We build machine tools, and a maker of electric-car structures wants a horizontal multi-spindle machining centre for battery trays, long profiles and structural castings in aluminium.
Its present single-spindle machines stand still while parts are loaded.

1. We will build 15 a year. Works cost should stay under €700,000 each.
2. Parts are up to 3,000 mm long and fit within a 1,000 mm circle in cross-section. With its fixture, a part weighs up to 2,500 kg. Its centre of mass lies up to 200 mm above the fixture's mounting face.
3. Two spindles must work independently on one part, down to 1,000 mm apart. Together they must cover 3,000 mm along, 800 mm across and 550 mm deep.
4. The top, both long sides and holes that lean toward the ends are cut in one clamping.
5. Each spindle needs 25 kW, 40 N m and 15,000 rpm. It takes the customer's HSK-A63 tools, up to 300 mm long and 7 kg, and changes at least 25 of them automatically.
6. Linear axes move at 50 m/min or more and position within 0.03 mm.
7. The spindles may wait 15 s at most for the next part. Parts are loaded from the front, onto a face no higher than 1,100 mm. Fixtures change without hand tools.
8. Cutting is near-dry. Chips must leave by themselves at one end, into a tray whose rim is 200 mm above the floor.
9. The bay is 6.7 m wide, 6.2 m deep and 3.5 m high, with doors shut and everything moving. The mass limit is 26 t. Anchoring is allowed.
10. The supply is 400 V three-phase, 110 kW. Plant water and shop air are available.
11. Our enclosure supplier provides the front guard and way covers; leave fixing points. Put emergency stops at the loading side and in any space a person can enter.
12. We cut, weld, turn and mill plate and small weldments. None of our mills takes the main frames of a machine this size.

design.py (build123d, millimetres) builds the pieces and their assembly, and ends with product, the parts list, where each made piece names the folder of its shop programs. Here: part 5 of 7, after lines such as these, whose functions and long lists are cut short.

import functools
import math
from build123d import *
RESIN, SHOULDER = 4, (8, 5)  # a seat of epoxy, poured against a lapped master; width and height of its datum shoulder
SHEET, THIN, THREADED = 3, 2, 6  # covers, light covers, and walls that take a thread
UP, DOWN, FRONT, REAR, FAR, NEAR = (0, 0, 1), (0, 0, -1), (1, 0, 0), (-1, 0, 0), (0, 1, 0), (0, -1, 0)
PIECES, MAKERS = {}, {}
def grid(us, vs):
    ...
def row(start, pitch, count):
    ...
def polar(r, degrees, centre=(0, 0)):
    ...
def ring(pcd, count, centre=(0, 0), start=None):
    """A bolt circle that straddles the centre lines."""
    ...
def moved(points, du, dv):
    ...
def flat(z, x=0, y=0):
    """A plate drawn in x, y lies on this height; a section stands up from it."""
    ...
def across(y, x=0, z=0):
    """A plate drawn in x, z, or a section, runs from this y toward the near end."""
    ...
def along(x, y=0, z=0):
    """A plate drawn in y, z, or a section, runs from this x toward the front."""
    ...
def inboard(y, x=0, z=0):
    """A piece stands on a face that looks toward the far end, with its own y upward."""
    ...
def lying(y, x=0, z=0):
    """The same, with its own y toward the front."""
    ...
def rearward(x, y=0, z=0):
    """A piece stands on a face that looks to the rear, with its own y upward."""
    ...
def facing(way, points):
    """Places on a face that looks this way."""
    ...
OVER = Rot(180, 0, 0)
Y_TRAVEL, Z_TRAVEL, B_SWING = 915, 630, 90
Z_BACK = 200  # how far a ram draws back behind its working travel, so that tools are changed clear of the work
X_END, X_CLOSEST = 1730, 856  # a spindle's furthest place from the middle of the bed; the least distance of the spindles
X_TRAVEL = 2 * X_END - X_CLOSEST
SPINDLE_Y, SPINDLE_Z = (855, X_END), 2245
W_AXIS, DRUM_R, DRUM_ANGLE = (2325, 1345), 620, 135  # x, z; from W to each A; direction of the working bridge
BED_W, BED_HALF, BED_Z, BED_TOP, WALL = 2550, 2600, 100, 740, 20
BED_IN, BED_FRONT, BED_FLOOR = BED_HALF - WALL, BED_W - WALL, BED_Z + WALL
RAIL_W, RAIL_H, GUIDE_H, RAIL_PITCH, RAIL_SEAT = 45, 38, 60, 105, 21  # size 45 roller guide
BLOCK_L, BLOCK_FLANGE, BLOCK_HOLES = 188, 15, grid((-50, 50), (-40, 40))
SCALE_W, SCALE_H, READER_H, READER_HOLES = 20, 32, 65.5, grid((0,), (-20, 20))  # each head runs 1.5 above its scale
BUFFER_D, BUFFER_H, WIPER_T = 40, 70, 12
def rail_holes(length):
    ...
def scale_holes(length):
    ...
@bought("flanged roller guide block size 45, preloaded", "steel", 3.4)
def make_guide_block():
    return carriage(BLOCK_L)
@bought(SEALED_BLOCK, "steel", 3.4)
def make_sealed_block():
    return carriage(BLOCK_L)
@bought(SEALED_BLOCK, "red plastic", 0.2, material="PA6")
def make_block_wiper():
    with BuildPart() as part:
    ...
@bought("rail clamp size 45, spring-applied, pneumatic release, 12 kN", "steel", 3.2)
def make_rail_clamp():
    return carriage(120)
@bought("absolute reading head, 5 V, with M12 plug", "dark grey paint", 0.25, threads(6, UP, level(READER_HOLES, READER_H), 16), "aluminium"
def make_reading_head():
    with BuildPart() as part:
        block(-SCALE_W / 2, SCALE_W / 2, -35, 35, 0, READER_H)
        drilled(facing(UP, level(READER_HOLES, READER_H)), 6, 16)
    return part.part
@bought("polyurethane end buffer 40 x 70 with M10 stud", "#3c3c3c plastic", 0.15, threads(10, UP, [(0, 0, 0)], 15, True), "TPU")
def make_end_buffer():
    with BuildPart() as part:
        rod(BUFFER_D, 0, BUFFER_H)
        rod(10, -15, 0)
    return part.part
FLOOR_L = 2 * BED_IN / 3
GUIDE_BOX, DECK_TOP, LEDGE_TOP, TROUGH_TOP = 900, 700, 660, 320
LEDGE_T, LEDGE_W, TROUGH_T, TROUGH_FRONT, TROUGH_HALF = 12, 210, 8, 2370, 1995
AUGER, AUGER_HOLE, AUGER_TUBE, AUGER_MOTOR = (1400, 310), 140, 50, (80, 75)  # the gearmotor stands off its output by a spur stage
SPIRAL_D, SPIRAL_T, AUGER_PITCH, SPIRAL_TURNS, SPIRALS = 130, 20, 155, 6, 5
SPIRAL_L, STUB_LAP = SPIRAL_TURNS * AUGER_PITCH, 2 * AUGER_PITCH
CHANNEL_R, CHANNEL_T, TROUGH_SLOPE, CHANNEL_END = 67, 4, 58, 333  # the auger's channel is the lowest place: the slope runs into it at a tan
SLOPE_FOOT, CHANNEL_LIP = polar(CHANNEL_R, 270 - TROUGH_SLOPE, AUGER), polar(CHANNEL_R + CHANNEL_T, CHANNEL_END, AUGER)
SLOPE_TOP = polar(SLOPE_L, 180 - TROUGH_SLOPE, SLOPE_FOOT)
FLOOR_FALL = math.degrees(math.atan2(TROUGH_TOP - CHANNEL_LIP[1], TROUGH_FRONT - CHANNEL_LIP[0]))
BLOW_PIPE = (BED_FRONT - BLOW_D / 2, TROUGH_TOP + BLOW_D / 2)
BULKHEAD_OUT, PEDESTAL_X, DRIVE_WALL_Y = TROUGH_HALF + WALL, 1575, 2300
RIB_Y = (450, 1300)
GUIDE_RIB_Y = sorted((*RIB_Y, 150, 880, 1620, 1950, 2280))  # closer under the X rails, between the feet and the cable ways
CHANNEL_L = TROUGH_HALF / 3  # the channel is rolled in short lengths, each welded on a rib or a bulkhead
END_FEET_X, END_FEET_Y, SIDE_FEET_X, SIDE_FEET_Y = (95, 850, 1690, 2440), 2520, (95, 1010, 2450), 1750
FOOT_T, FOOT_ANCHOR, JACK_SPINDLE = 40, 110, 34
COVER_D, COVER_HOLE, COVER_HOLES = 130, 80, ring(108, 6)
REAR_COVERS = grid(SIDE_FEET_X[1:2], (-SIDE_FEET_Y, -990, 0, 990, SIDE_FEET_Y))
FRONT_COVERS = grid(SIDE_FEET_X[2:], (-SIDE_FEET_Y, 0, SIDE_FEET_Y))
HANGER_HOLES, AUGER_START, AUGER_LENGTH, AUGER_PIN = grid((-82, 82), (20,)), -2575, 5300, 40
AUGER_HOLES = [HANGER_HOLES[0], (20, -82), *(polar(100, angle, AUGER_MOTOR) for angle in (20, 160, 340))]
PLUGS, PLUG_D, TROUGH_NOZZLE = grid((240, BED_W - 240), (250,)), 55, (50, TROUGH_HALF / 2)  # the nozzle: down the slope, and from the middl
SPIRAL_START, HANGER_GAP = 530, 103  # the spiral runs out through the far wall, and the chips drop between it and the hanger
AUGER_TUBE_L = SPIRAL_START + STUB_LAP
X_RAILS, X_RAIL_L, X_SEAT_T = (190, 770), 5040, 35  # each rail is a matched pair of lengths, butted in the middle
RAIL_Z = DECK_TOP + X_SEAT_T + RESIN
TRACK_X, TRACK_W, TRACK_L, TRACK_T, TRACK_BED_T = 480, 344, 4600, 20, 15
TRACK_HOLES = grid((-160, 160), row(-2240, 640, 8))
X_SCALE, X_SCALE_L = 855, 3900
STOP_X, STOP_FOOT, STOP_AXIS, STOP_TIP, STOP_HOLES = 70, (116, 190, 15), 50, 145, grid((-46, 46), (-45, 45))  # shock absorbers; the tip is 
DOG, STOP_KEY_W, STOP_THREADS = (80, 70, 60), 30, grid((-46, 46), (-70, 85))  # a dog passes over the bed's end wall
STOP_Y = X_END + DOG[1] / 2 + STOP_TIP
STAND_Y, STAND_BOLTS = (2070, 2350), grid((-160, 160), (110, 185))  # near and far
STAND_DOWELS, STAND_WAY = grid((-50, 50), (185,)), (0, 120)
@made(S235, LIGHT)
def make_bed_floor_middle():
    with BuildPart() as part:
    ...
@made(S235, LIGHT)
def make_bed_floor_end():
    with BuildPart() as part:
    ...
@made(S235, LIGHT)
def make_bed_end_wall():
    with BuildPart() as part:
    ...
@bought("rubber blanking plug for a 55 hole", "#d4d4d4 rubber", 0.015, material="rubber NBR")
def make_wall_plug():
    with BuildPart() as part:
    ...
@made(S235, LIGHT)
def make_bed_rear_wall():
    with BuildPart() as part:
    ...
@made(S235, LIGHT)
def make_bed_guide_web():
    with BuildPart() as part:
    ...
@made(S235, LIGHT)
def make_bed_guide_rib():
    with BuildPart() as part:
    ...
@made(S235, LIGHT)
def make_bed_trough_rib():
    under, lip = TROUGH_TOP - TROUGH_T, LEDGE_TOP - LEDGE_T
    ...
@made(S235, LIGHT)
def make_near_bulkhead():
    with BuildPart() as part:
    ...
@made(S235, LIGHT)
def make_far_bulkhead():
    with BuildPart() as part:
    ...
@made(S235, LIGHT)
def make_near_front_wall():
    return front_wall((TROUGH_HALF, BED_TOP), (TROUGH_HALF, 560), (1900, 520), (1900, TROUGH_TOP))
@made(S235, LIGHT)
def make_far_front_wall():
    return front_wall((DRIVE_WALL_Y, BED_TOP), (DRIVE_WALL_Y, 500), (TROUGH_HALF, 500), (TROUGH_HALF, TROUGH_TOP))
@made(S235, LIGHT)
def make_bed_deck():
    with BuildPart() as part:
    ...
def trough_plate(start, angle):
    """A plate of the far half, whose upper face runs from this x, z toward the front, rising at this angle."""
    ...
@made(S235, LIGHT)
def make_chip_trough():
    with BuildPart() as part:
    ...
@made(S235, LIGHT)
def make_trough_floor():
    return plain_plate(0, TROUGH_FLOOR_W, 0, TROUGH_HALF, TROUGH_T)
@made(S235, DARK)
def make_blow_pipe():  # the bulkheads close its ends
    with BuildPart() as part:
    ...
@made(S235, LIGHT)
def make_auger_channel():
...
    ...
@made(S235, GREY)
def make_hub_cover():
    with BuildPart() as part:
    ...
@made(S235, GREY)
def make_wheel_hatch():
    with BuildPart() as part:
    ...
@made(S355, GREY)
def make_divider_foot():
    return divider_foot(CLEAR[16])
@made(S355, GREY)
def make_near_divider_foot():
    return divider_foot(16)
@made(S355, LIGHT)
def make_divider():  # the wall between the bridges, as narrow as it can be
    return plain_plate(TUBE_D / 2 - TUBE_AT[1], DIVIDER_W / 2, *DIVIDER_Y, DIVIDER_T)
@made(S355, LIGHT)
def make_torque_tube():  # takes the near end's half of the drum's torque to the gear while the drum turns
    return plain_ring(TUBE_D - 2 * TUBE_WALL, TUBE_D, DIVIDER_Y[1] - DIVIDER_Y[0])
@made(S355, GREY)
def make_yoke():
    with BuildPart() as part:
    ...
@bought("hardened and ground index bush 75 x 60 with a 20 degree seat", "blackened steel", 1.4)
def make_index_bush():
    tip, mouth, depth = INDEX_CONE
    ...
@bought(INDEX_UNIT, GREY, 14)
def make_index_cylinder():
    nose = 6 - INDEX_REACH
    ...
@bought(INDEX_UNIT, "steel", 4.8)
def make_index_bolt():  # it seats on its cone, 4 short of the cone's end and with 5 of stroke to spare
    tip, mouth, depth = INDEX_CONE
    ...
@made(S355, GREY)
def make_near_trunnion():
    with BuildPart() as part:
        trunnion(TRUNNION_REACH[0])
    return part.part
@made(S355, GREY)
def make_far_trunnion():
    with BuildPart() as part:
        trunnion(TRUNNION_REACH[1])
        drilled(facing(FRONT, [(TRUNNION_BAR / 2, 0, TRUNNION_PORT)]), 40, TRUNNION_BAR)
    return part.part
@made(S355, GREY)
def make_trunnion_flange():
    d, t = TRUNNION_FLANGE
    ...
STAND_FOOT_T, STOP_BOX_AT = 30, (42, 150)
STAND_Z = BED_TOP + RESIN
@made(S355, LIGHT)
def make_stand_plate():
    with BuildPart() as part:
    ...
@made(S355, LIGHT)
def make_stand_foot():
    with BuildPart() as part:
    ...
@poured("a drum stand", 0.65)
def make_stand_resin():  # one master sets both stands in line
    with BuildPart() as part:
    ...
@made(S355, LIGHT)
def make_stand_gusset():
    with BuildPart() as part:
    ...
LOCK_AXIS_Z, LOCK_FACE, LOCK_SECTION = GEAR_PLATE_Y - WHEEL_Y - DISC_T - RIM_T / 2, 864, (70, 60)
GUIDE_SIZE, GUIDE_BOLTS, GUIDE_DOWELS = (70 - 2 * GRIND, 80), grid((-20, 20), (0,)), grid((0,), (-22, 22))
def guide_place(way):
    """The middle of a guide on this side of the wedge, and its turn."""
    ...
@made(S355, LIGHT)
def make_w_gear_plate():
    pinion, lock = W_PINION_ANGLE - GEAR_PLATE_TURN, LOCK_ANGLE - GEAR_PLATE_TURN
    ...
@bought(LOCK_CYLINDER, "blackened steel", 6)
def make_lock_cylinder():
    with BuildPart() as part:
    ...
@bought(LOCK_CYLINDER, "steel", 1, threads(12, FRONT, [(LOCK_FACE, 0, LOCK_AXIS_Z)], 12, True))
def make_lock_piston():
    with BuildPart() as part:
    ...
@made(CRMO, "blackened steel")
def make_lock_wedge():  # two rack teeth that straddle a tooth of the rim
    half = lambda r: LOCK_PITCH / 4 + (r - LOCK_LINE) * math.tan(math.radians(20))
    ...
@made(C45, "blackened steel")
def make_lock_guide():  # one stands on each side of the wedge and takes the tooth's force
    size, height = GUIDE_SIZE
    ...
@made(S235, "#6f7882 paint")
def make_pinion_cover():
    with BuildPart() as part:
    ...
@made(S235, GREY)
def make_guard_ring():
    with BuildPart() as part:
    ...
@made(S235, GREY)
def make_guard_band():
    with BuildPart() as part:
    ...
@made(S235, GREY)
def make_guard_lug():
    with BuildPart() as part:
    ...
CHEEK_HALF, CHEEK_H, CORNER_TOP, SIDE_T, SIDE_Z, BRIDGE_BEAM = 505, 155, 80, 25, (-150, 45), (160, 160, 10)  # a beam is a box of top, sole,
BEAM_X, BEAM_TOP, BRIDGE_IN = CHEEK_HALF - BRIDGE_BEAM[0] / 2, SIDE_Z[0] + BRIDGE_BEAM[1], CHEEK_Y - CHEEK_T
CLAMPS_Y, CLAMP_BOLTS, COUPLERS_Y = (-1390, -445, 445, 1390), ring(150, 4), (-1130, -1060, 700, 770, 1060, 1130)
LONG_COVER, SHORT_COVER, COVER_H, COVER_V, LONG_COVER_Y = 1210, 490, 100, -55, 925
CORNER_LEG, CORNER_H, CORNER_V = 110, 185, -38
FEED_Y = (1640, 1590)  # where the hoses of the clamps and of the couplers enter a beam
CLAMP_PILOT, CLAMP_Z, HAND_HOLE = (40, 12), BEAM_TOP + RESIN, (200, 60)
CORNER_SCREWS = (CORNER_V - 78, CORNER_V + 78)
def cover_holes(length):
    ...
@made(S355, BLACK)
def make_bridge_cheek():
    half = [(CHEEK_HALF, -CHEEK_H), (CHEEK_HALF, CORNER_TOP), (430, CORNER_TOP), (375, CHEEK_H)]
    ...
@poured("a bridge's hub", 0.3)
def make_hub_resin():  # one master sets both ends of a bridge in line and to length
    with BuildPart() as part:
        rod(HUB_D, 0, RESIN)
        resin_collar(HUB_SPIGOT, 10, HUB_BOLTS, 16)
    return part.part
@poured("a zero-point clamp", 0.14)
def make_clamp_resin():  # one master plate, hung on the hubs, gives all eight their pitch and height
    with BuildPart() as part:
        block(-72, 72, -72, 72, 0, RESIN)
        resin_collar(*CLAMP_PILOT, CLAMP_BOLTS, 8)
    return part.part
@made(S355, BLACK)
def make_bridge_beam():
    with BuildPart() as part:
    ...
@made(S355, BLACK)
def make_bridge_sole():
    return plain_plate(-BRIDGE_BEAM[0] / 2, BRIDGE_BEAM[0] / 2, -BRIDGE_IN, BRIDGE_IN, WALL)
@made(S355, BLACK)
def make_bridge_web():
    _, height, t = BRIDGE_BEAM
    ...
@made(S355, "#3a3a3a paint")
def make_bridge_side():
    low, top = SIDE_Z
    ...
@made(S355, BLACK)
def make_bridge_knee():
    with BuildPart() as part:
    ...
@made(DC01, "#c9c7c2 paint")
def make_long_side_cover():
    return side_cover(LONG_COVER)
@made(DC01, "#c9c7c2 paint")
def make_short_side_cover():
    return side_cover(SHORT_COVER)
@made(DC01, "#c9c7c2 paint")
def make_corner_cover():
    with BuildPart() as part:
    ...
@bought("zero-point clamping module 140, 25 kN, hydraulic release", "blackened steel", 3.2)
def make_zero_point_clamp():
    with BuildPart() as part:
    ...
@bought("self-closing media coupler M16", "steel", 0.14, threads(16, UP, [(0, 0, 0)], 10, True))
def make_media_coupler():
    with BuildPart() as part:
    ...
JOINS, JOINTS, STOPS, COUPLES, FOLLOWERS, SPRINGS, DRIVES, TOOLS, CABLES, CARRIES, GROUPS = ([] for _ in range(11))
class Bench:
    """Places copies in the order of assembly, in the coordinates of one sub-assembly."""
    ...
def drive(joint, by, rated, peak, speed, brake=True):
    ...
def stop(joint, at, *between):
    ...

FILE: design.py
def build_bed(shop):
    bed = shop.aside()
    middle = bed.put("Bed floor middle", flat(BED_Z))
    halves = []
    for half in bed.both_ends():
        floor = half.put("Bed floor end", flat(BED_Z), weld=middle)
        web = half.put("Bed guide web", along(GUIDE_BOX - WALL), weld=[floor, middle])
        ribs = [half.put("Bed guide rib", across(y), weld=[web, middle if y < FLOOR_L / 2 else floor]) for y in GUIDE_RIB_Y]
        trough_ribs = [half.put("Bed trough rib", across(y), weld=[web, under]) for y, under in zip(RIB_Y, (middle, floor))]
        rear = half.put("Bed rear wall", along(0), REAR, weld=[floor, middle, *ribs])
        bulkhead = half.put("Near bulkhead" if half.mirrored else "Far bulkhead", across(BULKHEAD_OUT), weld=[floor, web])
        side = half.put("Pedestal side", along(PEDESTAL_X), weld=[floor, bulkhead])
        end = half.put("Bed end wall", across(BED_HALF), FAR, weld=[floor, web, rear, side])
        half.put("Chip tube", across(BED_IN, *AUGER), travel=500, weld=[bulkhead, end])
        front = half.put("Near front wall" if half.mirrored else "Far front wall", along(BED_FRONT), FRONT, weld=[floor, middle, end, bulkhead, *trough_ribs])
        deck = half.put("Bed deck", flat(DECK_TOP - WALL), weld=[rear, web, end, *ribs])
        channel = [half.put("Auger channel", across(y, *AUGER), weld=under) for y, under in zip(row(CHANNEL_L, CHANNEL_L, 3), (*trough_ribs, bulkhead))]
        trough = half.put("Chip trough", trough_plate(SLOPE_TOP, -TROUGH_SLOPE), weld=[bulkhead, *channel, *trough_ribs])
        apron = half.put("Trough floor", trough_plate(CHANNEL_LIP, FLOOR_FALL), weld=[bulkhead, *channel, *trough_ribs])
        half.put("Stop key", flat(DECK_TOP, STOP_X, STOP_Y), weld=deck)
        shelf = half.put("Bed shelf", flat(LEDGE_TOP - LEDGE_T), weld=[web, end, bulkhead, side])
        half.put("Post pad", flat(LEDGE_TOP), weld=[shelf, end])
        half.put("Rear post pad", flat(DECK_TOP), weld=deck)
        halves.append(dict(web=web, rear=rear, bulkhead=bulkhead, side=side, end=end, front=front, deck=deck, trough=trough, apron=apron, floor=floor))
    far, near = halves
    both = lambda *keys: [half[key] for half in halves for key in keys]
    JOINS.extend([*both(key), "weld"] for key in ("rear", "front", "deck", "trough", "apron"))
    wall = bed.put("Drive wall", across(DRIVE_WALL_Y + WALL), weld=[far["side"], far["front"]], travel=700)
    bed.put("Far lid", flat(BED_TOP - WALL), weld=[wall, far["side"], far["end"], far["front"]])
    bed.put("Near lid", flat(BED_TOP - WALL), weld=[near[key] for key in ("bulkhead", "side", "end", "front")])
    bed.put("Rear ledge", flat(LEDGE_TOP - LEDGE_T), weld=both("web", "trough"))
    ledge_ = bed.put("Front ledge", flat(TROUGH_TOP - TROUGH_T), weld=both("front", "apron"))
    bed.put("Blow pipe", across(0, *BLOW_PIPE), path=[(-150, 0, 0), (0, 0, 600)], weld=[ledge_, *both("bulkhead")])
    seats = [bed.put("X rail seat", flat(DECK_TOP, x), weld=both("deck")) for x in X_RAILS]
    magnet_bed = bed.put("Magnet bed", flat(DECK_TOP, TRACK_X), weld=both("deck"))
    bed.put("Earth stud", rearward(0, *BED_STUD), REAR, weld=near["rear"])

    side_feet = grid(SIDE_FEET_X, (-SIDE_FEET_Y, 0, SIDE_FEET_Y))
    end_feet = grid(END_FEET_X, (-END_FEET_Y, END_FEET_Y))
    for x, y in end_feet + side_feet:
        plate, wedge = (0, 180 * (y > 0)) if (x, y) in end_feet else (-90, 90 if x > GUIDE_BOX else -90)
        shop.put("Foot plate", flat(0, x, y) * Rot(0, 0, plate))
        shop.put("Anchor cap", flat(FOOT_T, *polar(FOOT_ANCHOR, plate, (x, y))))
        name, turn = ("Levelling jack", 0) if x == SIDE_FEET_X[1] else ("Levelling wedge", wedge)
        shop.put(name, flat(FOOT_T, x, y) * Rot(0, 0, turn))
    shop.take(bed, "bed")  # stress-relieved and painted
    lift = (0, 0, 150)
    for half in shop.both_ends():
        half.screws(20, 110, grid(END_FEET_X[:3], (END_FEET_Y,)), BED_FLOOR, path=[lift, (0, 300, 0)])
    shop.screws(20, 110, end_feet[-2:], BED_FLOOR, path=[lift, (300, 0, 0)])
    shop.screws(20, 110, side_feet[:3], BED_FLOOR, path=[lift, (-300, 0, 0)])
    shop.screws(20, 110, side_feet[3:], BED_FLOOR, path=[(0, 0, 700)])
    for half, end in zip(shop.both_ends(), both("end")):
        half.step([half.place("Wall plug", inboard(BED_HALF, *at), press=end) for at in PLUGS], FAR, 20)
    for half in shop.both_ends():
        half.at(trough_plate(SLOPE_TOP, -TROUGH_SLOPE) * Pos(*TROUGH_NOZZLE, TROUGH_T)).put("Nozzle", travel=20)
    for covers, z in ((REAR_COVERS, LEDGE_TOP), (FRONT_COVERS, TROUGH_TOP)):
        shop.step([shop.place("Round cover", flat(z, *at)) for at in covers], path=[(0, 0, 1), (-10 * (z == TROUGH_TOP), 0, 10), (0, 0, 400)])
        shop.screws(6, 12, [hole for at in covers for hole in moved(COVER_HOLES, *at)], z + SHEET, button=True)

    for x, bar in zip(X_RAILS, seats):  # on the levelled bed, one master gives both rails their line and height
        seat = shop.at(flat(RAIL_Z, x))
        seat.pour("X rail resin", bar)
        for half in seat.both_ends():
            fit_rail(half.at(Pos(0, X_RAIL_L / 4, 0)), "X rail", X_RAIL_L / 2)
    track = shop.at(flat(DECK_TOP + TRACK_BED_T + RESIN, TRACK_X))
    track.pour("Track resin", magnet_bed)
    track.put("Magnet track")
    track.screws(8, 25, TRACK_HOLES, TRACK_T - 10)
    seat = shop.at(flat(DECK_TOP + RESIN, X_SCALE))
    seat.pour("X scale resin", both("deck"))
    fit_scale(seat, "X scale", X_SCALE_L)


def fit_rail(seat, name, length, endwise=False):
    path = [(0, 0, 70), (0, length + 100, 0)] if endwise else None
    seat.put(name, path=path)
    seat.screws(12, 45, rail_holes(length), RAIL_SEAT, path=path, sunk=RAIL_H - RAIL_SEAT)


def fit_scale(seat, name, length):
    seat.put(name)
    seat.screws(6, 40, scale_holes(length), SCALE_H - 12)


def fit_block(rail_seat, name="Guide block", base=None):
    if base:
        rail_seat.pour("Block resin", base, Pos(0, 0, GUIDE_H) * OVER)
    copy = rail_seat.put(name, come=DOWN, travel=100)
    rail_seat.screws(10, 40 if base else 30, BLOCK_HOLES, GUIDE_H - BLOCK_FLANGE, DOWN)
    return copy


def fit_stop(seat):
    absorber = seat.put("X stop")
    seat.screws(12, 30, STOP_HOLES, STOP_FOOT[2])
    return absorber


def fit_manifold(seat):
    seat.put("Hose manifold")
    seat.screws(8, 50, MANIFOLD_HOLES, 30)


def fit_servo(seat, size, rotor_body, hub):
    screw = SERVO[size][5]
    motor = seat.step([seat.place(f"{size} servo"), seat.place(f"{size} servo rotor", body=rotor_body, clamp=hub)], travel=120)
    seat.screws(screw, 30, servo_holes(size), SERVO_FLANGE)
    return motor


def fit_coupling(seat, name, spin, screw):
    axis = Vector(seat.way(UP))
    unit = Bench(spin, Location(Plane(seat.point((0, 0, 50)), x_dir=Vector(seat.way(FAR)).cross(axis), z_dir=axis)))
    hub = unit.put(name, clamp=screw)
    unit.at(inboard(10)).screws(8, 25, grid((-COUPLING_REACH,), COUPLING_SCREWS), 0, sunk=25)
    seat.take(unit, "coupling")
    return hub


def build_auger(shop):
    auger = shop.aside(body="auger")
    shaft = auger.at(lying(AUGER_START, *AUGER) * Rot(0, 0, 90))
    tube = last = shaft.put("Auger tube")
    for z in row(SPIRAL_START, SPIRAL_L, SPIRALS):
        last = shaft.put("Auger spiral", Pos(0, 0, z), weld=last)
    stub = shaft.put("Auger tube", Pos(0, 0, AUGER_LENGTH - AUGER_TUBE_L), weld=last, travel=AUGER_TUBE_L)
    shaft.put("Auger plug", Pos(0, 0, AUGER_LENGTH), travel=40, press=stub)
    seat = auger.at(across(-BED_HALF, *AUGER))
    motor = seat.step([seat.place("Auger gearmotor", body="frame"), seat.place("Auger drive shaft")])
    auger.at(along(AUGER[0], AUGER_START + AUGER_PIN, AUGER[1])).dowels(12, 60, [(0, 0)], -30, [tube, motor[1]], DOWN)
    shop.take(auger, "auger", NEAR, AUGER_LENGTH + 100)
    shop.at(across(-BED_HALF, *AUGER)).screws(10, 30, AUGER_HOLES, 12)
    hanger = shop.at(inboard(BED_HALF, *AUGER))
    hanger.step([hanger.place("Guard spacer", Pos(*at, 0)) for at in HANGER_HOLES])
    hanger.put("Auger hanger", Pos(0, 0, HANGER_GAP))
    hanger.screws(10, 140, HANGER_HOLES, HANGER_GAP + 20)
    shop.joint("auger", "hinge", "frame", (AUGER[0], -BED_HALF - 45, AUGER[1]), FAR)
    drive("auger", motor, 155, 300, 120, False)


def build_spindle(head, n):
    """Head block with its motor spindle; gives the block."""
    shaft_body, bar_body, piston_body, spin = f"spindle {n}", f"drawbar {n}", f"release {n}", head.at(along(0))
    block_ = head.put("Head block", along(-HEAD_L / 2))
    housing = spin.aside()
    sleeve = housing.put("Spindle sleeve")
    stator = housing.put("Spindle stator", Pos(0, 0, -110), DOWN, press=sleeve)
    spin.take(housing, "spindle housing")
    spin.screws(10, 40, SLEEVE_BOLTS, SLEEVE_SEAT)
    cartridge = spin.aside()
    turning = cartridge.at(body=shaft_body)
    shaft = turning.put("Spindle shaft")
    driver = turning.put("Driver ring", travel=60, press=shaft)
    for turn in (0, 180):
        turning.at(Rot(0, 0, turn) * inboard(0, 0, DRIVER_PIN_Z)).dowels(5, 20, [(0, 0)], 38, [shaft, driver])
    for z in FRONT_BEARINGS[::-1]:
        if z == FRONT_BEARINGS[0]:
            cartridge.step([turning.place("Inner spacer", Pos(0, 0, z + 20)), cartridge.place("Outer spacer", Pos(0, 0, z + 20))], DOWN, 600)
        cartridge.step([cartridge.place("Front outer ring", Pos(0, 0, z)), turning.place("Front inner ring", Pos(0, 0, z), press=shaft)], DOWN, 600)
    turning.put("Spindle nut", Pos(0, 0, FRONT_BEARINGS[0] - 22), DOWN, 560)
    nose = cartridge.put("Spindle nose")
    cartridge.put("Nose seal", Pos(0, 0, NOSE_TIP - NOSE_SEAL[1]), travel=30, press=nose)
    cartridge.put("Bearing retainer", come=DOWN, travel=560)
    cartridge.screws(6, 20, RETAINER_BOLTS, SLEEVE_Z[1] - 30, DOWN)
    rotor = turning.put("Spindle rotor", Pos(0, 0, -80), DOWN, press=shaft)  # shrunk on
    spin.take(cartridge, "spindle cartridge", travel=520)
    spin.screws(8, 25, NOSE_BOLTS, NOSE_FLANGE)
    shield = spin.put("Rear shield", come=DOWN)
    spin.screws(8, 25, END_BOLTS, RELEASE_Z, DOWN)
    spin.bearing("Rear", REAR_BEARING, DOWN, shaft_body, shield, shaft)
    spin.put("Encoder ring", Pos(0, 0, ENCODER_Z), DOWN, body=shaft_body, press=shaft)
    drawbar = spin.put("Drawbar", travel=680, body=bar_body)
    stack = spin.put("Drawbar spring", Pos(0, 0, STACK_Z[0]), DOWN, body=shaft_body)
    nut = spin.put("Drawbar nut", Pos(0, 0, STACK_Z[0] - 20), DOWN, body=bar_body)
    cylinder, piston = spin.step([spin.place("Release unit", Pos(0, 0, RELEASE_Z)), spin.place("Release piston", Pos(0, 0, RELEASE_Z), piston_body)], DOWN)
    spin.screws(6, 20, RELEASE_BOLTS, RELEASE_Z - 8, DOWN)
    spin.joint(shaft_body, "hinge", f"B{n}", (0, 0, FRONT_BEARINGS[1]), UP)
    spin.joint(bar_body, "slide", shaft_body, (0, 0, 200), UP, (0, DRAWBAR_STROKE))
    spin.joint(piston_body, "slide", f"B{n}", (0, 0, DRAWBAR_TAIL - 20), UP, (0, DRAWBAR_STROKE + 1))
    stop(bar_body, 0, drawbar, shaft)
    stop(bar_body, DRAWBAR_STROKE, nut, shaft)
    for end in (0, DRAWBAR_STROKE + 1):
        stop(piston_body, end, piston, cylinder)
    SPRINGS.append({"copy": stack, "from": [shaft_body, spin.point((0, 0, STACK_Z[1]))], "to": [bar_body, spin.point((0, 0, STACK_Z[0]))]})
    FOLLOWERS.append({"joint": bar_body, "between": [drawbar, piston], "toward": -1})
    drive(shaft_body, (stator, rotor), 50, 80, 108000, False)
    drive(piston_body, (cylinder, piston), 12000, 15000, 100, False)
    TOOLS.append({"on": shaft, "at": spin.point((0, 0, GAUGE_LINE)), "payload_kg": 8})
    return block_


def build_ram(ram, n):
    """The ram with its B axis and head; z counts from the spindle."""
    swivel, (low, high) = f"B{n}", (RAM_T - RAM_HALF, RAM_HALF)
    floor = ram.put("Ram floor", flat(RAM_LOW))
    lower_jaw = ram.put("Lower jaw", flat(RAM_LOW), weld=floor)
    guide_side = ram.put("Ram guide side", across(low), weld=[floor, lower_jaw])
    walls = [ram.put(name, along(x), weld=[under, guide_side]) for name, x, under in (("Ram wall", RAM_REAR, floor), ("Throat wall", RAM_THROAT - RAM_T, lower_jaw))]
    free_side = ram.put("Ram free side", across(high), FAR, weld=[floor, lower_jaw, *walls])
    ram.put("Lower jaw deck", flat(LOWER_JAW_TOP - RAM_T), weld=[guide_side, free_side, walls[1]])
    roof = ram.put("Ram roof", flat(RAM_CEILING), weld=[guide_side, free_side, *walls])
    for z in Z_RAILS:
        ram.put("Ram pad", across(-RAM_HALF, 0, z), NEAR, weld=guide_side)
    for x, z in grid(Z_BLOCKS_X, Z_RAILS):  # on the stress-relieved ram, after its pads and both jaws' seats are milled
        fit_block(ram.at(lying(SADDLE_FACE, x, z)))
    reader = ram.at(lying(-RAM_HALF - READER_H, Z_READER_X, Z_SCALE[1]))
    reader.put("Reading head", come=DOWN)
    reader.screws(6, 20, READER_HOLES, READER_H + RAM_T)
    fit_manifold(ram.at(rearward(RAM_REAR, 0, RAM_MANIFOLD_Z)))

    pivot = ram.at(Pos(PIVOT_X, 0, 0))
    pivot.put("B clamp", flat(B_SEAT))
    pivot.screws(8, 35, B_CLAMP_BOLTS, RAM_LOW, DOWN)
    pivot.put("B encoder", flat(B_SEAT))
    pivot.screws(6, 40, B_ENCODER_HOLES, RAM_LOW, DOWN)
    unit, top = pivot.aside(), B_PLATE_Z + B_PLATE_T
    unit.put("B bearing plate")
    stator = unit.put("B stator", come=DOWN)
    unit.screws(8, 50, B_STATOR_BOLTS, top)
    housing = unit.put("B housing", come=DOWN)
    unit.screws(8, 50, B_BOLTS, top)
    _, inner_ring = unit.step([unit.place("B outer ring"), unit.place("B inner ring", body=swivel)])
    unit.screws(6, 40, B_OUTER_BOLTS, top + 25)
    turning = unit.aside(body=swivel)
    shaft = turning.put("B shaft", press=inner_ring)
    rotor = turning.put("B rotor", come=DOWN, press=shaft)  # shrunk on
    turning.put("B scale ring", flat(B_SCALE_Z[0]), DOWN, 40, press=shaft)
    unit.take(turning, "B rotor", DOWN)
    table = unit.at(body=swivel)
    plate = table.put("B table")
    table.screws(8, 25, B_INNER_BOLTS + B_SHAFT_BOLTS, HEAD_LOW - 9)
    head = table.aside()
    head_block = build_spindle(head, n)
    table.take(head, "head")
    table.dowels(10, 40, HEAD_DOWELS, HEAD_LOW + HEAD_FOOT[1], [head_block, plate])
    table.screws(10, 40, HEAD_BOLTS, HEAD_LOW + HEAD_FOOT[1])
    journal = table.put("B journal")
    table.screws(8, 25, JOURNAL_BOLTS, HEAD_TOP + 12)
    pivot.take(unit, "B unit", travel=600)
    pivot.dowels(10, 40, B_DOWELS, RAM_LOW, [lower_jaw, housing], DOWN)
    pivot.screws(8, 35, B_BOLTS, RAM_LOW, DOWN)

    carrier = pivot.aside(body=swivel)
    flange = carrier.put("Head flange", along(COVER_X - COVER_T))
    for y in (-HEAD_HALF, HEAD_HALF + COVER_T):
        carrier.put("Head cheek", across(y), REAR, weld=flange)
    for y in (HOUSING_HALF - THIN, THIN + HOUSING_BAR[1] - HOUSING_HALF):
        carrier.put("Housing bar", across(y, HOUSING_HOLES[0][0]), REAR, weld=flange)
    pivot.take(carrier, "head flange", FRONT, 500)
    pivot.at(across(-HEAD_HALF), swivel).screws(8, 25, CHEEK_HOLES, COVER_T)
    pivot.at(across(HEAD_HALF + COVER_T), swivel).screws(8, 25, CHEEK_HOLES, 0, DOWN)
    shell = pivot.aside(body=swivel)
    back = shell.put("Housing back", flat(HOUSING_Z[0]))
    sides = [shell.put("Housing guide side", across(THIN - HOUSING_HALF), NEAR, weld=back), shell.put("Housing free side", across(HOUSING_HALF), FAR, weld=back)]
    shell.put("Housing lid", flat(HOUSING_Z[1]), weld=[back, *sides])
    shell.step([shell.place("Wall plug", across(-HOUSING_HALF, *at), press=sides[0]) for at in HOUSING_PLUGS], NEAR, 20)
    pivot.take(shell, "head housing", travel=600)
    pivot.at(across(-HOUSING_HALF), swivel).screws(6, 12, HOUSING_HOLES, 0, button=True)
    pivot.at(across(HOUSING_HALF), swivel).screws(6, 12, HOUSING_HOLES, 0, DOWN, True)
    jaw, top = ram.put("Upper jaw", flat(JAW_SEAT)), JAW_SEAT + JAW_T
    pivot.bearing("Jaw", JAW_BEARING_Z, UP, swivel, jaw, journal)  # the journal finds the loose jaw its place, where it is screwed and dowelled
    ram.screws(16, 80, JAW_BOLTS, top)
    ram.dowels(12, 60, JAW_DOWELS, top, [jaw, roof])
    ram.put("Jaw cover", flat(top))
    ram.screws(6, 12, JAW_COVER_HOLES, top + THIN, button=True)
    cover = pivot.aside(body=swivel)
    plate = cover.put("Head frame", along(COVER_X))
    cheeks = cover.step([cover.place("Hood side", across(y), weld=plate) for y in (SHEET - HOOD_HALF, HOOD_HALF)], FRONT)
    hood = cover.put("Head hood", along(HOOD_X - SHEET), FRONT, weld=cheeks)
    cover.put("Hood top", flat(HOOD_Z[2]), weld=[hood, plate])
    cover.put("Hood chin", Location(Plane((COVER_X + COVER_T, 0, HOOD_Z[0] + 8), x_dir=(CHIN[0], 0, CHIN[1]), z_dir=(CHIN[1], 0, -CHIN[0]))), FRONT, weld=cheeks)
    cover.put("Head wiper", along(COVER_X + COVER_T), FRONT, glue=plate)
    cover.step([cover.place("Nozzle", along(HOOD_X, *at)) for at in NOZZLES], FRONT, 20)
    for y, z in NOZZLES:
        cover.put("Nozzle nut", rearward(HOOD_X - SHEET, y, z), path=[(-15, 0, 0), (0, -y, -z), (100, 0, 0)])
    pivot.take(cover, "head cover", FRONT, 500)
    pivot.at(along(COVER_X), swivel).screws(6, 12, FRAME_SCREWS, COVER_T, button=True)
    pivot.joint(swivel, "hinge", f"Z{n}", (0, 0, TABLE_Z - 20), UP, (-B_SWING, B_SWING), after={"A1": 90, f"Z{n}": 320})
    drive(swivel, (stator, rotor), 500, 880, 300)  # the motor has no brake: the spring-applied ring clamp holds the head


def ball_drive(bench, axis, n, nut_place, bracket_place):
    """A ball screw with its nut in the bracket; the bench stands on the screw's shoulder."""
    spin, carried = f"{axis}{n} screw", f"{axis}{n}"
    screw, nut = bench.step([bench.place(f"{axis} ball screw", body=spin), bench.place(f"{axis} ball nut", nut_place, carried)])
    seat = bench.at(nut_place, carried)
    bracket = bench.at(body=carried).put(f"{axis} nut bracket", bracket_place, UP if axis == "Z" else DOWN, 1200)
    seat.screws(8, 35, NUT_HOLES, 14)
    COUPLES.append({"follows": spin, "drive": carried, "ratio": 360 / LEAD, "between": [screw, nut], "unit": True})
    return screw, bracket


def fit_thrust_bearing(seat, axis, spin):
    seat.step([seat.place(f"{axis} thrust outer ring"), seat.place(f"{axis} thrust inner ring", body=spin)], travel=200)


def lock_thrust_bearing(seat, axis, spin):
    """The nut goes on while its socket still has room between the screws' holes."""
    _, width, bolts, screw = THRUST[axis]
    seat.put("Journal nut", Pos(0, 0, width), body=spin)
    seat.screws(screw, width + 12, bolts, width)


def steady_bearing(bench, length, spin, screw):
    steady = bench.aside(Pos(0, 0, -length - BRACKET_T))
    bracket = steady.put("Steady bracket")
    steady.bearing("Steady", 7, UP, spin, bracket, screw)
    return steady


def bolt_bracket(seat, path=None):
    seat.at(inboard(STEADY_H - SCREW_LIFT - 13, 0, BRACKET_T / 2)).screws(12, 100, grid(STEADY_BOLTS, (0,)), 0, path=path, sunk=13)


THROUGH_BRIDGE = {"A1": 90, "X1": -600, "X2": -500, "Y1": -460, "Y2": -460}

def build_saddle(saddle, n):
    """The saddle with its blocks and the Z drive; z counts from the spindle."""
    slide, spin = f"Z{n}", f"Z{n} screw"
    plate = saddle.put("Saddle", across(SADDLE_FACE))
    through = saddle.at(across(SADDLE_FACE))
    through.dowels(10, 40, Z_DATUM, -SHOULDER[1], plate, DOWN)
    through.dowels(10, 40, Y_DATUM, SADDLE_T + 10, plate)
    for x, z in grid(Y_RAILS, Y_BLOCKS_Z):
        seat = saddle.at(inboard(GUIDE_FACE, x, z))
        seat.step([seat.place("Sealed block"), seat.place("Block wiper")], DOWN, 100)
        seat.screws(10, 30, BLOCK_HOLES, GUIDE_H - BLOCK_FLANGE, DOWN)
    for x in Y_RAILS:
        fit_block(saddle.at(inboard(GUIDE_FACE, x, Y_CLAMP_Z)), "Rail clamp")
    reader = saddle.at(inboard(SADDLE_BACK - READER_H, *Y_READER))
    reader.put("Reading head", come=DOWN)
    reader.screws(6, 70, READER_HOLES, READER_H + SADDLE_T)
    for z in Z_RAILS:
        fit_rail(saddle.at(lying(SADDLE_FACE, Z_RAIL_X, z)), "Z rail", Z_RAIL_L)
    fit_scale(saddle.at(lying(SADDLE_FACE, *Z_SCALE)), "Z scale", Z_SCALE_L)

    shoulder = Location(Plane((Z_THRUST_X, *Z_SCREW), x_dir=UP, z_dir=REAR))
    set_, nut_z = saddle.aside(shoulder), Z_THRUST_X - Z_NUT_X - NUT_BRACKET_T["Z"]
    screw, bracket = ball_drive(set_, "Z", n, Pos(0, 0, nut_z) * OVER, Pos(0, 0, nut_z))
    thrust = set_.aside()
    thrust_bracket = thrust.put("Thrust bracket", Pos(0, 0, -THRUST_T))
    rear_buffers = [thrust.put("End buffer", Pos(u, 0, -THRUST_T) * OVER, DOWN) for u in (-BUFFER_AT, BUFFER_AT)]
    fit_thrust_bearing(thrust, "Z", spin)
    set_.take(thrust, "thrust bracket")
    lock_thrust_bearing(set_, "Z", spin)
    steady = steady_bearing(set_, Z_SCREW_L, spin, screw)
    front_buffers = [steady.put("End buffer", Pos(u, 0, BRACKET_T)) for u in (-BUFFER_AT, BUFFER_AT)]
    set_.take(steady, "steady bracket", DOWN)
    hub = fit_coupling(set_, "Z coupling", spin, screw)
    saddle.take(set_, "Z screw", path=[(10, 0, 0), (0, 300, 0)])
    foot = saddle.at(shoulder * inboard(-SCREW_LIFT, 0, -THRUST_T / 2))
    foot.screws(12, 100, THRUST_BOLTS, BRACKET_H - 13)
    foot.dowels(12, 60, THRUST_DOWELS, 20 - SADDLE_T, [plate, thrust_bracket], DOWN, sunk=20)
    bolt_bracket(saddle.at(shoulder * Pos(0, 0, -BRACKET_T - Z_SCREW_L)))
    mount = saddle.at(along(Z_MOTOR_X))
    mount.put("Z motor plate", come=DOWN)
    mount.screws(10, 30, Z_MOTOR_BOLTS, 11, DOWN)
    motor = fit_servo(saddle.at(shoulder * Pos(0, 0, Z_THRUST_X - Z_MOTOR_X) * Rot(0, 0, 180)), "Small", spin, hub)
    saddle.joint(slide, "slide", f"Y{n}", (0, SADDLE_FACE + RAIL_H / 2, Z_RAILS[0]), FRONT, (-Z_BACK, Z_TRAVEL), after=THROUGH_BRIDGE)
    saddle.joint(spin, "hinge", f"Y{n}", (Z_THRUST_X - THRUST["Z"][1] / 2, *Z_SCREW), FRONT)
    stop(slide, -Z_BACK, bracket, rear_buffers[0])
    stop(slide, Z_TRAVEL, bracket, front_buffers[0])
    drive(slide, motor, 7000, 19800, 1000)
    return plate


def build_magazine(column, n):
    turn, slide, swing, grip = (f"{name} {n}" for name in ("magazine", "shuttle", "changer", "gripper"))
    hub = column.at(lying(BRACKET_Y[0], *MAGAZINE) * Rot(0, 0, 90))
    motor = hub.step([hub.place("Magazine drive"), hub.place("Magazine drive output", body=turn)], DOWN, 200)
    hub.screws(10, 30, MAGAZINE_BOLTS, -12, DOWN)
    guard = column.aside(across(BRACKET_Y[1] + 2, *MAGAZINE))
    sheet = guard.put("Magazine guard")
    guard.put("Magazine rim", Pos(0, 0, -190), DOWN, weld=sheet)
    guard.put("Box grommet", Pos(*GUARD_WAY[0], THIN), travel=20, press=sheet)
    column.take(guard, "magazine guard", FAR)
    column.at(across(BRACKET_Y[1] + 2, *MAGAZINE)).screws(8, 25, GUARD_HOLES, 0, DOWN)

    seat = column.at(flat(FOOT_TOP + SHUTTLE_RISE, 0, SHUTTLE_Y))
    axis = seat.step([seat.place("Shuttle rail"), seat.place("Shuttle carriage", Pos(SHUTTLE_PARK, 0, 0), slide)], FAR)
    seat.screws(8, 25, SHUTTLE_LUGS, 10)
    carriage = seat.at(Pos(SHUTTLE_PARK, 0, SHUTTLE_SIZE + 25), slide)
    pivot = column.at(Pos(SHUTTLE_PARK, *ARM_PIVOT), slide)
    actuator = pivot.step([pivot.place("Swing actuator"), pivot.place("Swing output", along(0), swing)], FRONT)
    carriage.screws(6, 20, ACTUATOR_HOLES, 8)
    arm = pivot.aside(along(0), swing)
    shaft = arm.put("Arm shaft")
    arm.put("Changer arm", Pos(0, 0, ARM_FACE), weld=shaft)
    gripper = arm.at(Pos(*ARM_TOOL, SHUTTLE_REACH) * Rot(0, 0, -ARM_LEAN))
    unit = gripper.step([gripper.place("Tool gripper"), gripper.place("Gripper jaw", body=grip)], DOWN, 100)
    gripper.screws(8, 35, GRIPPER_HOLES, GRIPPER_H / 2 + ARM_T)
    pivot.take(arm, "changer arm", FRONT)
    pivot.at(along(0), swing).screws(6, 20, ARM_BOLTS, 97, singly=True)
    seat.joint(slide, "slide", f"X{n}", (SHUTTLE_PARK, 0, SHUTTLE_SIZE), FRONT, SHUTTLE_RANGE)
    pivot.joint(swing, "hinge", slide, (30, 0, 0), FRONT, (0, round(ARM_SWING + ARM_RELEASE, 1)), after={slide: SHUTTLE_SWING})
    for end in SHUTTLE_RANGE:
        stop(slide, end, axis[1], axis[0])
    drive(slide, axis, 500, 1000, 2000)
    drive(swing, actuator, 60, 120, 180)
    gripper.joint(grip, "slide", swing, (-90, 20, 0), FAR, (0, JAW_STROKE))
    for end in (0, JAW_STROKE):
        stop(grip, end, unit[1], unit[0])
    drive(grip, unit, 600, 600, 100, False)

    wheel = hub.aside(Pos(0, 0, DISC_FACE), turn)
    wheel.put("Magazine disc")
    seats = [Location(Plane((*polar(MAGAZINE_R, a), 10), x_dir=(*polar(1, a + 90), 0), z_dir=(*polar(1, a), 0))) for a in row(0, 360 / POTS, POTS)]
    pots = wheel.step([wheel.place("Tool pot", seat) for seat in seats])
    wheel.screws(8, 25, ring(2 * POT_BOLT_R, POTS, start=0), 32)
    for seat, pot in list(zip(seats, pots))[2::3][:-1]:
        wheel.at(seat).put("Tool", Pos(0, 0, POT_L), travel=60, clamp=pot)
    hub.take(wheel, "magazine disc")
    hub.at(body=turn).screws(8, 35, DISC_BOLTS, DISC_FACE + 20)
    hub.joint(turn, "hinge", f"X{n}", (0, 0, 90), UP)
    drive(turn, motor, 450, 700, 180)


def build_column(n):
    """One column with all that it carries, ready to run onto the bed."""
    column, lift, spin = Bench(f"X{n}", y=SPINDLE_Y[n - 1], mirrored=n == 2), f"Y{n}", f"Y{n} screw"
    base = column.put("Column base", flat(COLUMN_Z))
    web = column.put("Column web", across(WEB_FACE), weld=base)
    faces = [column.put("Column face", along(x), way, weld=[base, web]) for x, way in ((COLUMN_X[0], REAR), (COLUMN_INSIDE[1], FRONT))]
    deck = column.put("Column deck", flat(COLUMN_DECK), weld=[web, *faces])
    Bench(column.body, y=column.y, steps=column.steps).put("Column skin" if n == 1 else "Far column skin", come=NEAR if n == 1 else FAR, weld=[base, deck, *faces])
    scale_seat = column.at(inboard(Y_SCALE_SEAT, Y_READER[0], Y_SCALE_Z))
    scale_bar = scale_seat.put("Y scale bar", Pos(0, 0, -RESIN - SCALE_BAR[1]), weld=faces[1])
    bars = [column.put("Y guide bar", inboard(BAR_BACK, x, Y_RAIL_Z), FAR, weld=[base, face]) for x, face in zip(Y_RAILS, faces)]
    for x, gusset_x, face in zip((COLUMN_INSIDE[0], DECK_GUSSETS_X[1]), DECK_GUSSETS_X, faces):
        back = column.put("Guide back", across(BAR_BACK, x), weld=[deck, face])
        column.put("Deck gusset", along(gusset_x), weld=[deck, back])
    column.put("Column heel", across(BAR_BACK - 8), REAR, weld=[base, faces[0]])
    flank = column.put("Column flank", across(BASE_NOTCH[1] + WALL), REAR, weld=[base, faces[0]])
    column.put("Flank tip", Location(skin_slope()) * Pos(0, 0, -SKIN_T), REAR, weld=[flank, faces[0]])
    ribs = [column.put("Base rib", along(x, 0, FOOT_TOP), FAR, weld=[base, web]) for x in RIBS_X]
    for y in CROSS_RIBS_Y:
        column.put("Base cross rib", across(y, 0, FOOT_TOP), weld=[base, *ribs])
    for y in (*CROSS_RIBS_Y, TOE[1]):
        column.put("Base gusset", inboard(y - WALL, RIBS_X[0], FOOT_TOP), weld=[base, ribs[0]])
        column.put("Base gusset", across(y, RIBS_X[1] + RIB_T, FOOT_TOP), weld=[base, ribs[1]])
    column.put("Base boss", flat(FOOT_TOP, *BASE_BOSS), weld=base)
    dogs = [column.put("X dog", along(STOP_X - DOG[0] / 2, y, COLUMN_Z), DOWN, weld=base) for y in (0, COLUMN_IN - DOG[1] / 2)[:n]]
    if n == 1:  # its shock absorber meets the second dog of the other column
        column.put("Stop key", flat(COLUMN_Z, STOP_X, TOE_STOP_Y) * OVER, DOWN, weld=base)
    column.put("Magazine bracket", across(BRACKET_Y[1]), weld=base)
    for x, _ in SHUTTLE_LUGS[::2]:
        post = column.put("Shuttle post", flat(FOOT_TOP, x, SHUTTLE_Y) * Rot(0, 0, 90), weld=base)
        column.put("Shuttle head", flat(FOOT_TOP + SHUTTLE_RISE - POST_FLANGE_T, x, SHUTTLE_Y), weld=post)
    mast = column.put("Mast", flat(MAST_Z[0], *MAST), REAR, weld=faces[0])
    column.put("Chain bracket", flat(MAST_Z[1], *MAST), weld=mast)

    # the weldment is stress-relieved and painted before its seats are poured
    for x, y in X_BLOCKS:
        fit_block(column.at(flat(RAIL_Z, x, y)), base=base)
    fit_block(column.at(flat(RAIL_Z, *X_CLAMP)), "Rail clamp", base)
    column.pour("Coil resin", base, flat(COLUMN_Z, TRACK_X, COIL_Y))
    coil = column.put("Linear motor coil", flat(COLUMN_Z - RESIN - COIL_H, TRACK_X, COIL_Y), DOWN)
    column.screws(10, 50, moved(COIL_HOLES, TRACK_X, COIL_Y), FOOT_TOP)
    for x, bar in zip(Y_RAILS, bars):  # the master stands square on the X blocks' seats
        seat = column.at(inboard(GUIDE_FACE, x, Y_RAIL_Z))
        seat.pour("Y rail resin", bar)
        fit_rail(seat, "Y rail", Y_RAIL_L, True)
    scale_seat.pour("Y scale resin", scale_bar)
    fit_scale(scale_seat, "Y scale", Y_SCALE_L)
    junction = column.at(rearward(COLUMN_X[0], *JUNCTION))
    junction.put("Junction box")
    junction.screws(6, 20, JUNCTION_HOLES, 4)
    fit_manifold(column.at(Location(skin_slope()) * Pos(MANIFOLD_X, MANIFOLD_RISE, 0)))

    if n == 2:
        toe = column.aside()
        holder = toe.put("Toe bracket", across(TOE[1] + TOE_T))
        toe.put("Toe bar", inboard(TOE[1] + TOE_T, *TOE_BAR_AT) * Rot(0, 0, 180), FAR, weld=holder)
        toe.put("Toe crank", along(680, TOE[1]), NEAR, weld=holder)
        column.take(toe, "toe bracket", FAR)
        column.at(across(TOE[1] + TOE_T)).screws(8, 25, TOE_BOLTS, 0, DOWN)

    seat = column.at(flat(Y_THRUST_Z, *Y_SCREW))
    foot = seat.at(inboard(-SCREW_LIFT, 0, -Y_THRUST_T / 2))
    foot.pour("Bracket resin", web)
    seat.pour("Bracket resin", web, inboard(-SCREW_LIFT, 0, -Y_SCREW_L - BRACKET_T / 2))
    set_, nut_z = seat.aside(), -Y_THRUST_T - BUFFER_H
    screw, bracket = ball_drive(set_, "Y", n, Pos(0, 0, nut_z), Pos(0, 0, nut_z - NUT_BRACKET_T["Y"]))
    thrust = set_.aside()
    thrust_bracket = thrust.put("Y thrust bracket", Pos(0, 0, -Y_THRUST_T))
    top_buffers = [thrust.put("End buffer", Pos(*at, -Y_THRUST_T) * OVER, DOWN) for at in Y_BUFFERS]
    fit_thrust_bearing(thrust, "Y", spin)
    set_.take(thrust, "thrust bracket")
    lock_thrust_bearing(set_, "Y", spin)
    set_.take(steady_bearing(set_, Y_SCREW_L, spin, screw), "steady bracket", DOWN)
    hub = fit_coupling(set_, "Y coupling", spin, screw)
    foot.dowels(12, 60, Y_BUFFERS, 60 - RESIN - WALL, [web, thrust_bracket])
    seat.take(set_, "Y screw", path=[(0, 60, 0), (0, 0, 6), (0, 102, 0), (0, 0, 60), (0, 800, 0)])
    foot.screws(16, 110, Y_THRUST_BOLTS, SCREW_LIFT + THRUST["Y"][0] / 2 - Y_THRUST_SUNK, sunk=Y_THRUST_SUNK)
    bolt_bracket(seat.at(Pos(0, 0, -Y_SCREW_L - BRACKET_T)), [(0, 0, 120), (0, 300, 0), (0, 0, 800)])
    low_buffers = [column.put("End buffer", flat(FOOT_TOP, *at), path=[(0, 0, 200), (0, 800, 0)]) for at in Y_LOW_BUFFERS]
    back = column.at(across(SADDLE_BACK, Y_SCREW[0], SPINDLE_Z), lift)
    carrier = back.put("Nut carrier", come=DOWN)
    back.screws(16, 50, moved(Y_NUT_BOLTS, 0, Y_NUT_Z), 17, DOWN, sunk=17)
    back.dowels(12, 60, moved(Y_NUT_DOWELS, 0, Y_NUT_Z), 0, [carrier, bracket], DOWN)
    motor = fit_servo(column.at(flat(COLUMN_DECK + BRACKET_T, *Y_SCREW)), "Lift", spin, hub)

    height = Pos(0, 0, SPINDLE_Z)
    saddle = column.aside(height, lift)
    plate = build_saddle(saddle, n)
    column.take(saddle, "saddle", travel=700)
    face = column.at(height * across(SADDLE_FACE, Y_SCREW[0], CARRIER_Z), lift)
    face.screws(16, 80, Y_NUT_BOLTS, 0, DOWN)
    face.dowels(12, 60, Y_NUT_DOWELS, 25, [plate, carrier], DOWN, sunk=25)
    ram = column.aside(height, f"Z{n}")
    build_ram(ram, n)
    column.take(ram, "ram", FRONT, 1400)
    column.at(height * across(RAM_T - RAM_HALF), f"Z{n}").screws(12, 30, moved(Z_NUT_BOLTS, Z_NUT_X + NUT_BRACKET_T["Z"] / 2, Z_SCREW[1]), 0, DOWN)
    build_magazine(column, n)

    column.joint(lift, "slide", f"X{n}", (Y_RAILS[1], GUIDE_FACE + RAIL_H / 2, SPINDLE_Z - 200), UP, (-Y_TRAVEL, 0))
    column.joint(spin, "hinge", f"X{n}", (*Y_SCREW, Y_THRUST_Z + THRUST["Y"][1] / 2), UP)
    stop(lift, 0, bracket, top_buffers[0])
    stop(lift, -Y_TRAVEL, plate, low_buffers[0])
    drive(lift, motor, 19800, 45200, 1000)
    drive(f"X{n}", ("Magnet track-1", coil), 6000, 15500, 1500)  # the motor has no brake: the spring-applied rail clamp holds the column
    return column, dogs


def fit_columns(shop):
    """Each column runs from the shock absorber at its own end of the bed to the one between the two."""
    columns, dogs = zip(*(build_column(n) for n in (1, 2)))
    far_stop = fit_stop(shop.at(flat(DECK_TOP, STOP_X, STOP_Y)))
    for column in columns[::-1]:
        shop.take(column, "column", NEAR, column.y + BED_HALF - COLUMN_OUT + 50)
    near_stop = fit_stop(shop.mirror().at(flat(DECK_TOP, STOP_X, STOP_Y)))
    toe = shop.at(Pos(0, SPINDLE_Y[0], 0), "X1")
    inner_stops = toe.put("X stop", flat(COLUMN_Z, STOP_X, TOE_STOP_Y) * OVER, REAR, 300), dogs[1][1]
    toe.screws(12, 45, TOE_STOP_HOLES, FOOT_TOP, singly=True)
    for column, (dog, *_), end_stop, way in zip(columns, dogs, (near_stop, far_stop), (-1, 1)):
        placed = Bench(column.body, y=column.y, mirrored=column.mirrored, steps=shop.steps)
        reader = placed.at(flat(COLUMN_Z - READER_H, X_SCALE, X_READER_Y))
        reader.put("Reading head", come=FRONT, travel=150)
        reader.screws(6, 40, READER_HOLES, READER_H + BASE_T, path=[(0, 0, 100), (700, 0, 0)])
        outer = way * X_END - column.y
        inner = outer - way * X_TRAVEL
        stop(column.body, outer, dog, end_stop)
        stop(column.body, inner, *inner_stops[::-way])
        shop.joint(column.body, "slide", "frame", (X_RAILS[1], column.y, RAIL_Z + RAIL_H / 2), FAR, sorted((outer, inner)), **({"after": {"X1": -X_END - SPINDLE_Y[0]}} if way > 0 else {}))


def cartridge(bench, turning, floating):
    """Sleeve, seals, and two tapered roller bearings or a floating one; gives the inner rings."""
    sleeve = bench.put("Floating sleeve" if floating else "Bearing sleeve")
    kinds = [("Floating", TAPER_AT[0], DOWN)] if floating else [("Taper", TAPER_AT[0], DOWN), ("Taper", TAPER_AT[1], UP)]
    rings = [bench.bearing(kind, z, way, turning, sleeve)[1] for kind, z, way in kinds]
    bench.put("Shaft seal", Pos(0, 0, -CARTRIDGE_FLANGE[1]), DOWN, press=sleeve)
    if floating:
        bench.put("Shaft seal", Pos(0, 0, CARTRIDGE_L - 13), press=sleeve)
    return rings


def fit_pin_nut(seat, floating):
    seat.put(*(("Pin spacer", Pos(0, 0, TAPER_AT[0] + FLOATING_W)) if floating else ("Sealing ring", Pos(0, 0, CARTRIDGE_L))))
    seat.put("Pin nut", Pos(0, 0, CARTRIDGE_L + (0 if floating else SEALING_RING_T)))


def fit_pin(seat, name, bridge):
    unit = seat.aside()
    pin = unit.put(name, come=DOWN, body=bridge, press=cartridge(unit, bridge, name == "Idle pin"))
    fit_pin_nut(unit.at(body=bridge), name == "Idle pin")
    seat.take(unit, "A cartridge", DOWN)
    seat.screws(12, 45 if name == "Idle pin" else 70, CARTRIDGE_BOLTS, -CARTRIDGE_FLANGE[1], DOWN)
    return pin


def fit_stand(shop, y, lid, come, travel):
    """Gives the inner rings of its bearings."""
    seat = shop.at(Pos(W_AXIS[0], y, 0))
    stand = seat.aside()
    foot = stand.put("Stand foot", flat(STAND_Z))
    plate = stand.put("Stand plate", inboard(0, 0, W_AXIS[1]), weld=foot)
    for x in (-100, 100):
        stand.put("Stand gusset", along(x - WALL / 2, RIM_T, STAND_Z + STAND_FOOT_T), FAR, weld=[foot, plate])
    bore = stand.at(inboard(0, 0, W_AXIS[1]))
    unit = bore.aside()
    rings = cartridge(unit, "W", shop.mirrored)
    bore.take(unit, "W cartridge", DOWN)
    bore.screws(12, 45, CARTRIDGE_BOLTS, -CARTRIDGE_FLANGE[1], DOWN)
    seat.pour("Stand resin", lid, flat(BED_TOP))
    seat.take(stand, "stand", come, travel)
    seat.screws(20, 55, STAND_BOLTS, STAND_Z + STAND_FOOT_T)
    seat.dowels(12, 60, STAND_DOWELS, BED_TOP - WALL + 60, [foot, lid])
    fit_stop_box(seat.at(along(100 + WALL / 2, RIM_T + STOP_BOX_AT[0], STAND_Z + STAND_FOOT_T + STOP_BOX_AT[1])))
    return rings


def fit_stop_box(seat, name="Stop box"):
    seat.put(name, travel=100)
    seat.screws(6, 12, STOP_BOX_HOLES, 4, button=True)


def fit_lock(seat, joint, plate, toothed):
    """seat stands on the plate that carries the lock, with its origin on W and its x along the wedge's stroke."""
    lock = seat.aside()
    cylinder = lock.step([lock.place("Lock cylinder"), lock.place("Lock piston", body=joint)])
    wedge = lock.put("Lock wedge", Pos(0, 0, LOCK_AXIS_Z - LOCK_SECTION[1] / 2), REAR, body=joint)
    seat.take(lock, "lock")
    seat.screws(12, 100, moved(LOCK_BOLTS, LOCK_R, 0), 75, sunk=13, singly=True)
    for at, turn in map(guide_place, (-1, 1)):
        side = seat.at(Pos(*at, 0) * Rot(0, 0, turn))
        guide = side.put("Lock guide", travel=150)
        side.screws(16, 110, GUIDE_BOLTS, GUIDE_SIZE[1], path=[(0, 0, 400)])
        side.dowels(12, 60, GUIDE_DOWELS, 35, [guide, plate], path=[(0, 0, 400)])
    seat.joint(joint, "slide", "frame", (LOCK_R, 0, LOCK_AXIS_Z), FRONT, (0, LOCK_STROKE))
    stop(joint, 0, wedge, toothed)
    stop(joint, LOCK_STROKE, cylinder[1], cylinder[0])
    drive(joint, cylinder, 9000, 15000, 50, False)


def fit_trunnion(back, name, reach):
    """back stands on the outer face of the wheel or yoke."""
    unit = back.aside()
    shaft = unit.put(name, Pos(0, 0, reach))
    unit.put("Trunnion flange", come=DOWN, weld=shaft)
    back.take(unit, "trunnion")
    back.screws(16, 80, TRUNNION_BOLTS, TRUNNION_FLANGE[1])
    return shaft

def fit_geared_servo(seat, axis, name, seat_place, ratio, output_turn=0):
    """Gearbox, pinion and servo; gives the pinion and the motor."""
    pinion_body, motor_body, out = f"{name} pinion", f"{name} motor", Rot(0, 0, output_turn)
    unit = seat.aside()
    _, shaft, hub = unit.step([unit.place(f"{axis} gearbox"), unit.place(f"{axis} gearbox output", out, pinion_body), unit.place(f"{axis} gearbox input", seat_place, motor_body)])
    unit.at(seat_place * inboard(HUB_SCREW[1]), motor_body).screws(6, 20, [(-HUB_SCREW[0], HUB_SCREW[2])], 0, sunk=100)
    seat.take(unit, "gearbox", travel=150)
    if axis == "A":
        seat.screws(12, 30, A_GEARBOX_BOLTS, 15)
    else:
        for u, v in W_GEARBOX_BOLTS:  # round the motor's flange
            seat.screws(12, 45, [(u, v)], 22, path=[(0, 0, 60), (0.25 * u, 0.25 * v, 0), (0, 0, 700)])
    pinion = seat.put(f"{axis} pinion", out * Pos(0, 0, MAKERS[f"{axis} gearbox output"]().bounding_box().min.Z), DOWN, 80, body=pinion_body, press=shaft)
    motor = fit_servo(seat.at(seat_place), "Heavy", motor_body, hub)
    seat.joint(pinion_body, "hinge", seat.body, (0, 0, 20), UP)
    seat.at(seat_place).joint(motor_body, "hinge", seat.body, (0, 0, 20), UP)
    COUPLES.append({"follows": motor_body, "drive": pinion_body, "ratio": ratio, "between": [hub, shaft], "unit": True})
    return pinion, motor


def build_bridge(bridge):
    middle, inner = BEAM_TOP - BRIDGE_BEAM[1] / 2, BEAM_X - BRIDGE_BEAM[0] / 2
    soles = [bridge.put("Bridge sole", flat(SIDE_Z[0], BEAM_X))]
    cheeks = [end.put("Bridge cheek", inboard(BRIDGE_IN), FAR, weld=soles) for end in bridge.both_ends()]
    soles.append(bridge.put("Bridge sole", flat(SIDE_Z[0], -BEAM_X), weld=cheeks))
    webs = [bridge.put("Bridge web", along(x, 0, middle), weld=[sole, *cheeks]) for x, sole in zip((inner, -inner - BRIDGE_BEAM[2]), soles)]
    beams = [bridge.put("Bridge beam", flat(BEAM_TOP - WALL, x), weld=[web, *cheeks]) for x, web in zip((BEAM_X, -BEAM_X), webs)]
    sides = [bridge.at(Rot(0, 0, turn)) for turn in (0, 180)]
    for side, beam, sole in zip(sides, beams, soles):
        side.put("Bridge side", along(CHEEK_HALF), FRONT, weld=[beam, sole, *cheeks])
    for end, cheek in zip(bridge.both_ends(), cheeks):
        for x, beam in zip((425, -365), beams):
            end.put("Bridge knee", rearward(x, BRIDGE_IN, BEAM_TOP), weld=[beam, cheek])
    for end, cheek in zip(bridge.both_ends(), cheeks):  # on the stress-relieved frame
        end.pour("Hub resin", cheek, inboard(CHEEK_Y))
    for (way, web), y in grid(list(zip((1, -1), webs)), FEED_Y):
        bridge.at(*facing((-way, 0, 0), [(way * inner, y, middle)])).put("Box grommet", travel=20, press=web)
    clamps = grid((-BEAM_X, BEAM_X), CLAMPS_Y)
    for x, y in clamps:
        bridge.pour("Clamp resin", beams[x < 0], flat(BEAM_TOP, x, y))
    CARRIES.append({"on": bridge.step([bridge.place("Zero point clamp", flat(CLAMP_Z, *at)) for at in clamps]), "newtons": 29400})
    bridge.screws(8, 35, [hole for at in clamps for hole in moved(CLAMP_BOLTS, *at)], CLAMP_Z + 16)
    bridge.step([bridge.place("Media coupler", flat(BEAM_TOP, *at)) for at in grid((-BEAM_X, BEAM_X), COUPLERS_Y)])
    for side in sides:
        face = side.at(along(CHEEK_HALF + SIDE_T))
        for name, y, length in (("Long", -LONG_COVER_Y, LONG_COVER), ("Short", 0, SHORT_COVER), ("Long", LONG_COVER_Y, LONG_COVER)):
            face.put(f"{name} side cover", Pos(y, COVER_V, 0))
            face.screws(6, 12, moved(cover_holes(length), y, COVER_V), 2, button=True)
        for y, turn in ((CHEEK_Y, 0), (-CHEEK_Y, -90)):
            corner = side.at(Pos(CHEEK_HALF + SIDE_T, y, 0) * Rot(0, 0, turn))
            corner.put("Corner cover", flat(CORNER_V, THIN, THIN) * Rot(0, 0, 180), FRONT)
            corner.at(along(2)).screws(6, 12, grid((15 - CORNER_LEG,), CORNER_SCREWS), 0, button=True)
            corner.at(inboard(2)).screws(6, 12, grid((CORNER_LEG - 15,), CORNER_SCREWS), 0, button=True)
    return beams[0]


A_ANGLES = {"A1": DRUM_ANGLE, "A2": DRUM_ANGLE - 180}


def outward(y, angle, r, way):
    """A seat at this radius and angle from W, with its x toward W."""
    (x, z), (u, w) = polar(r, angle, W_AXIS), polar(-1, angle)
    return Location(Plane((x, y, z), x_dir=(u, 0, w), z_dir=way))
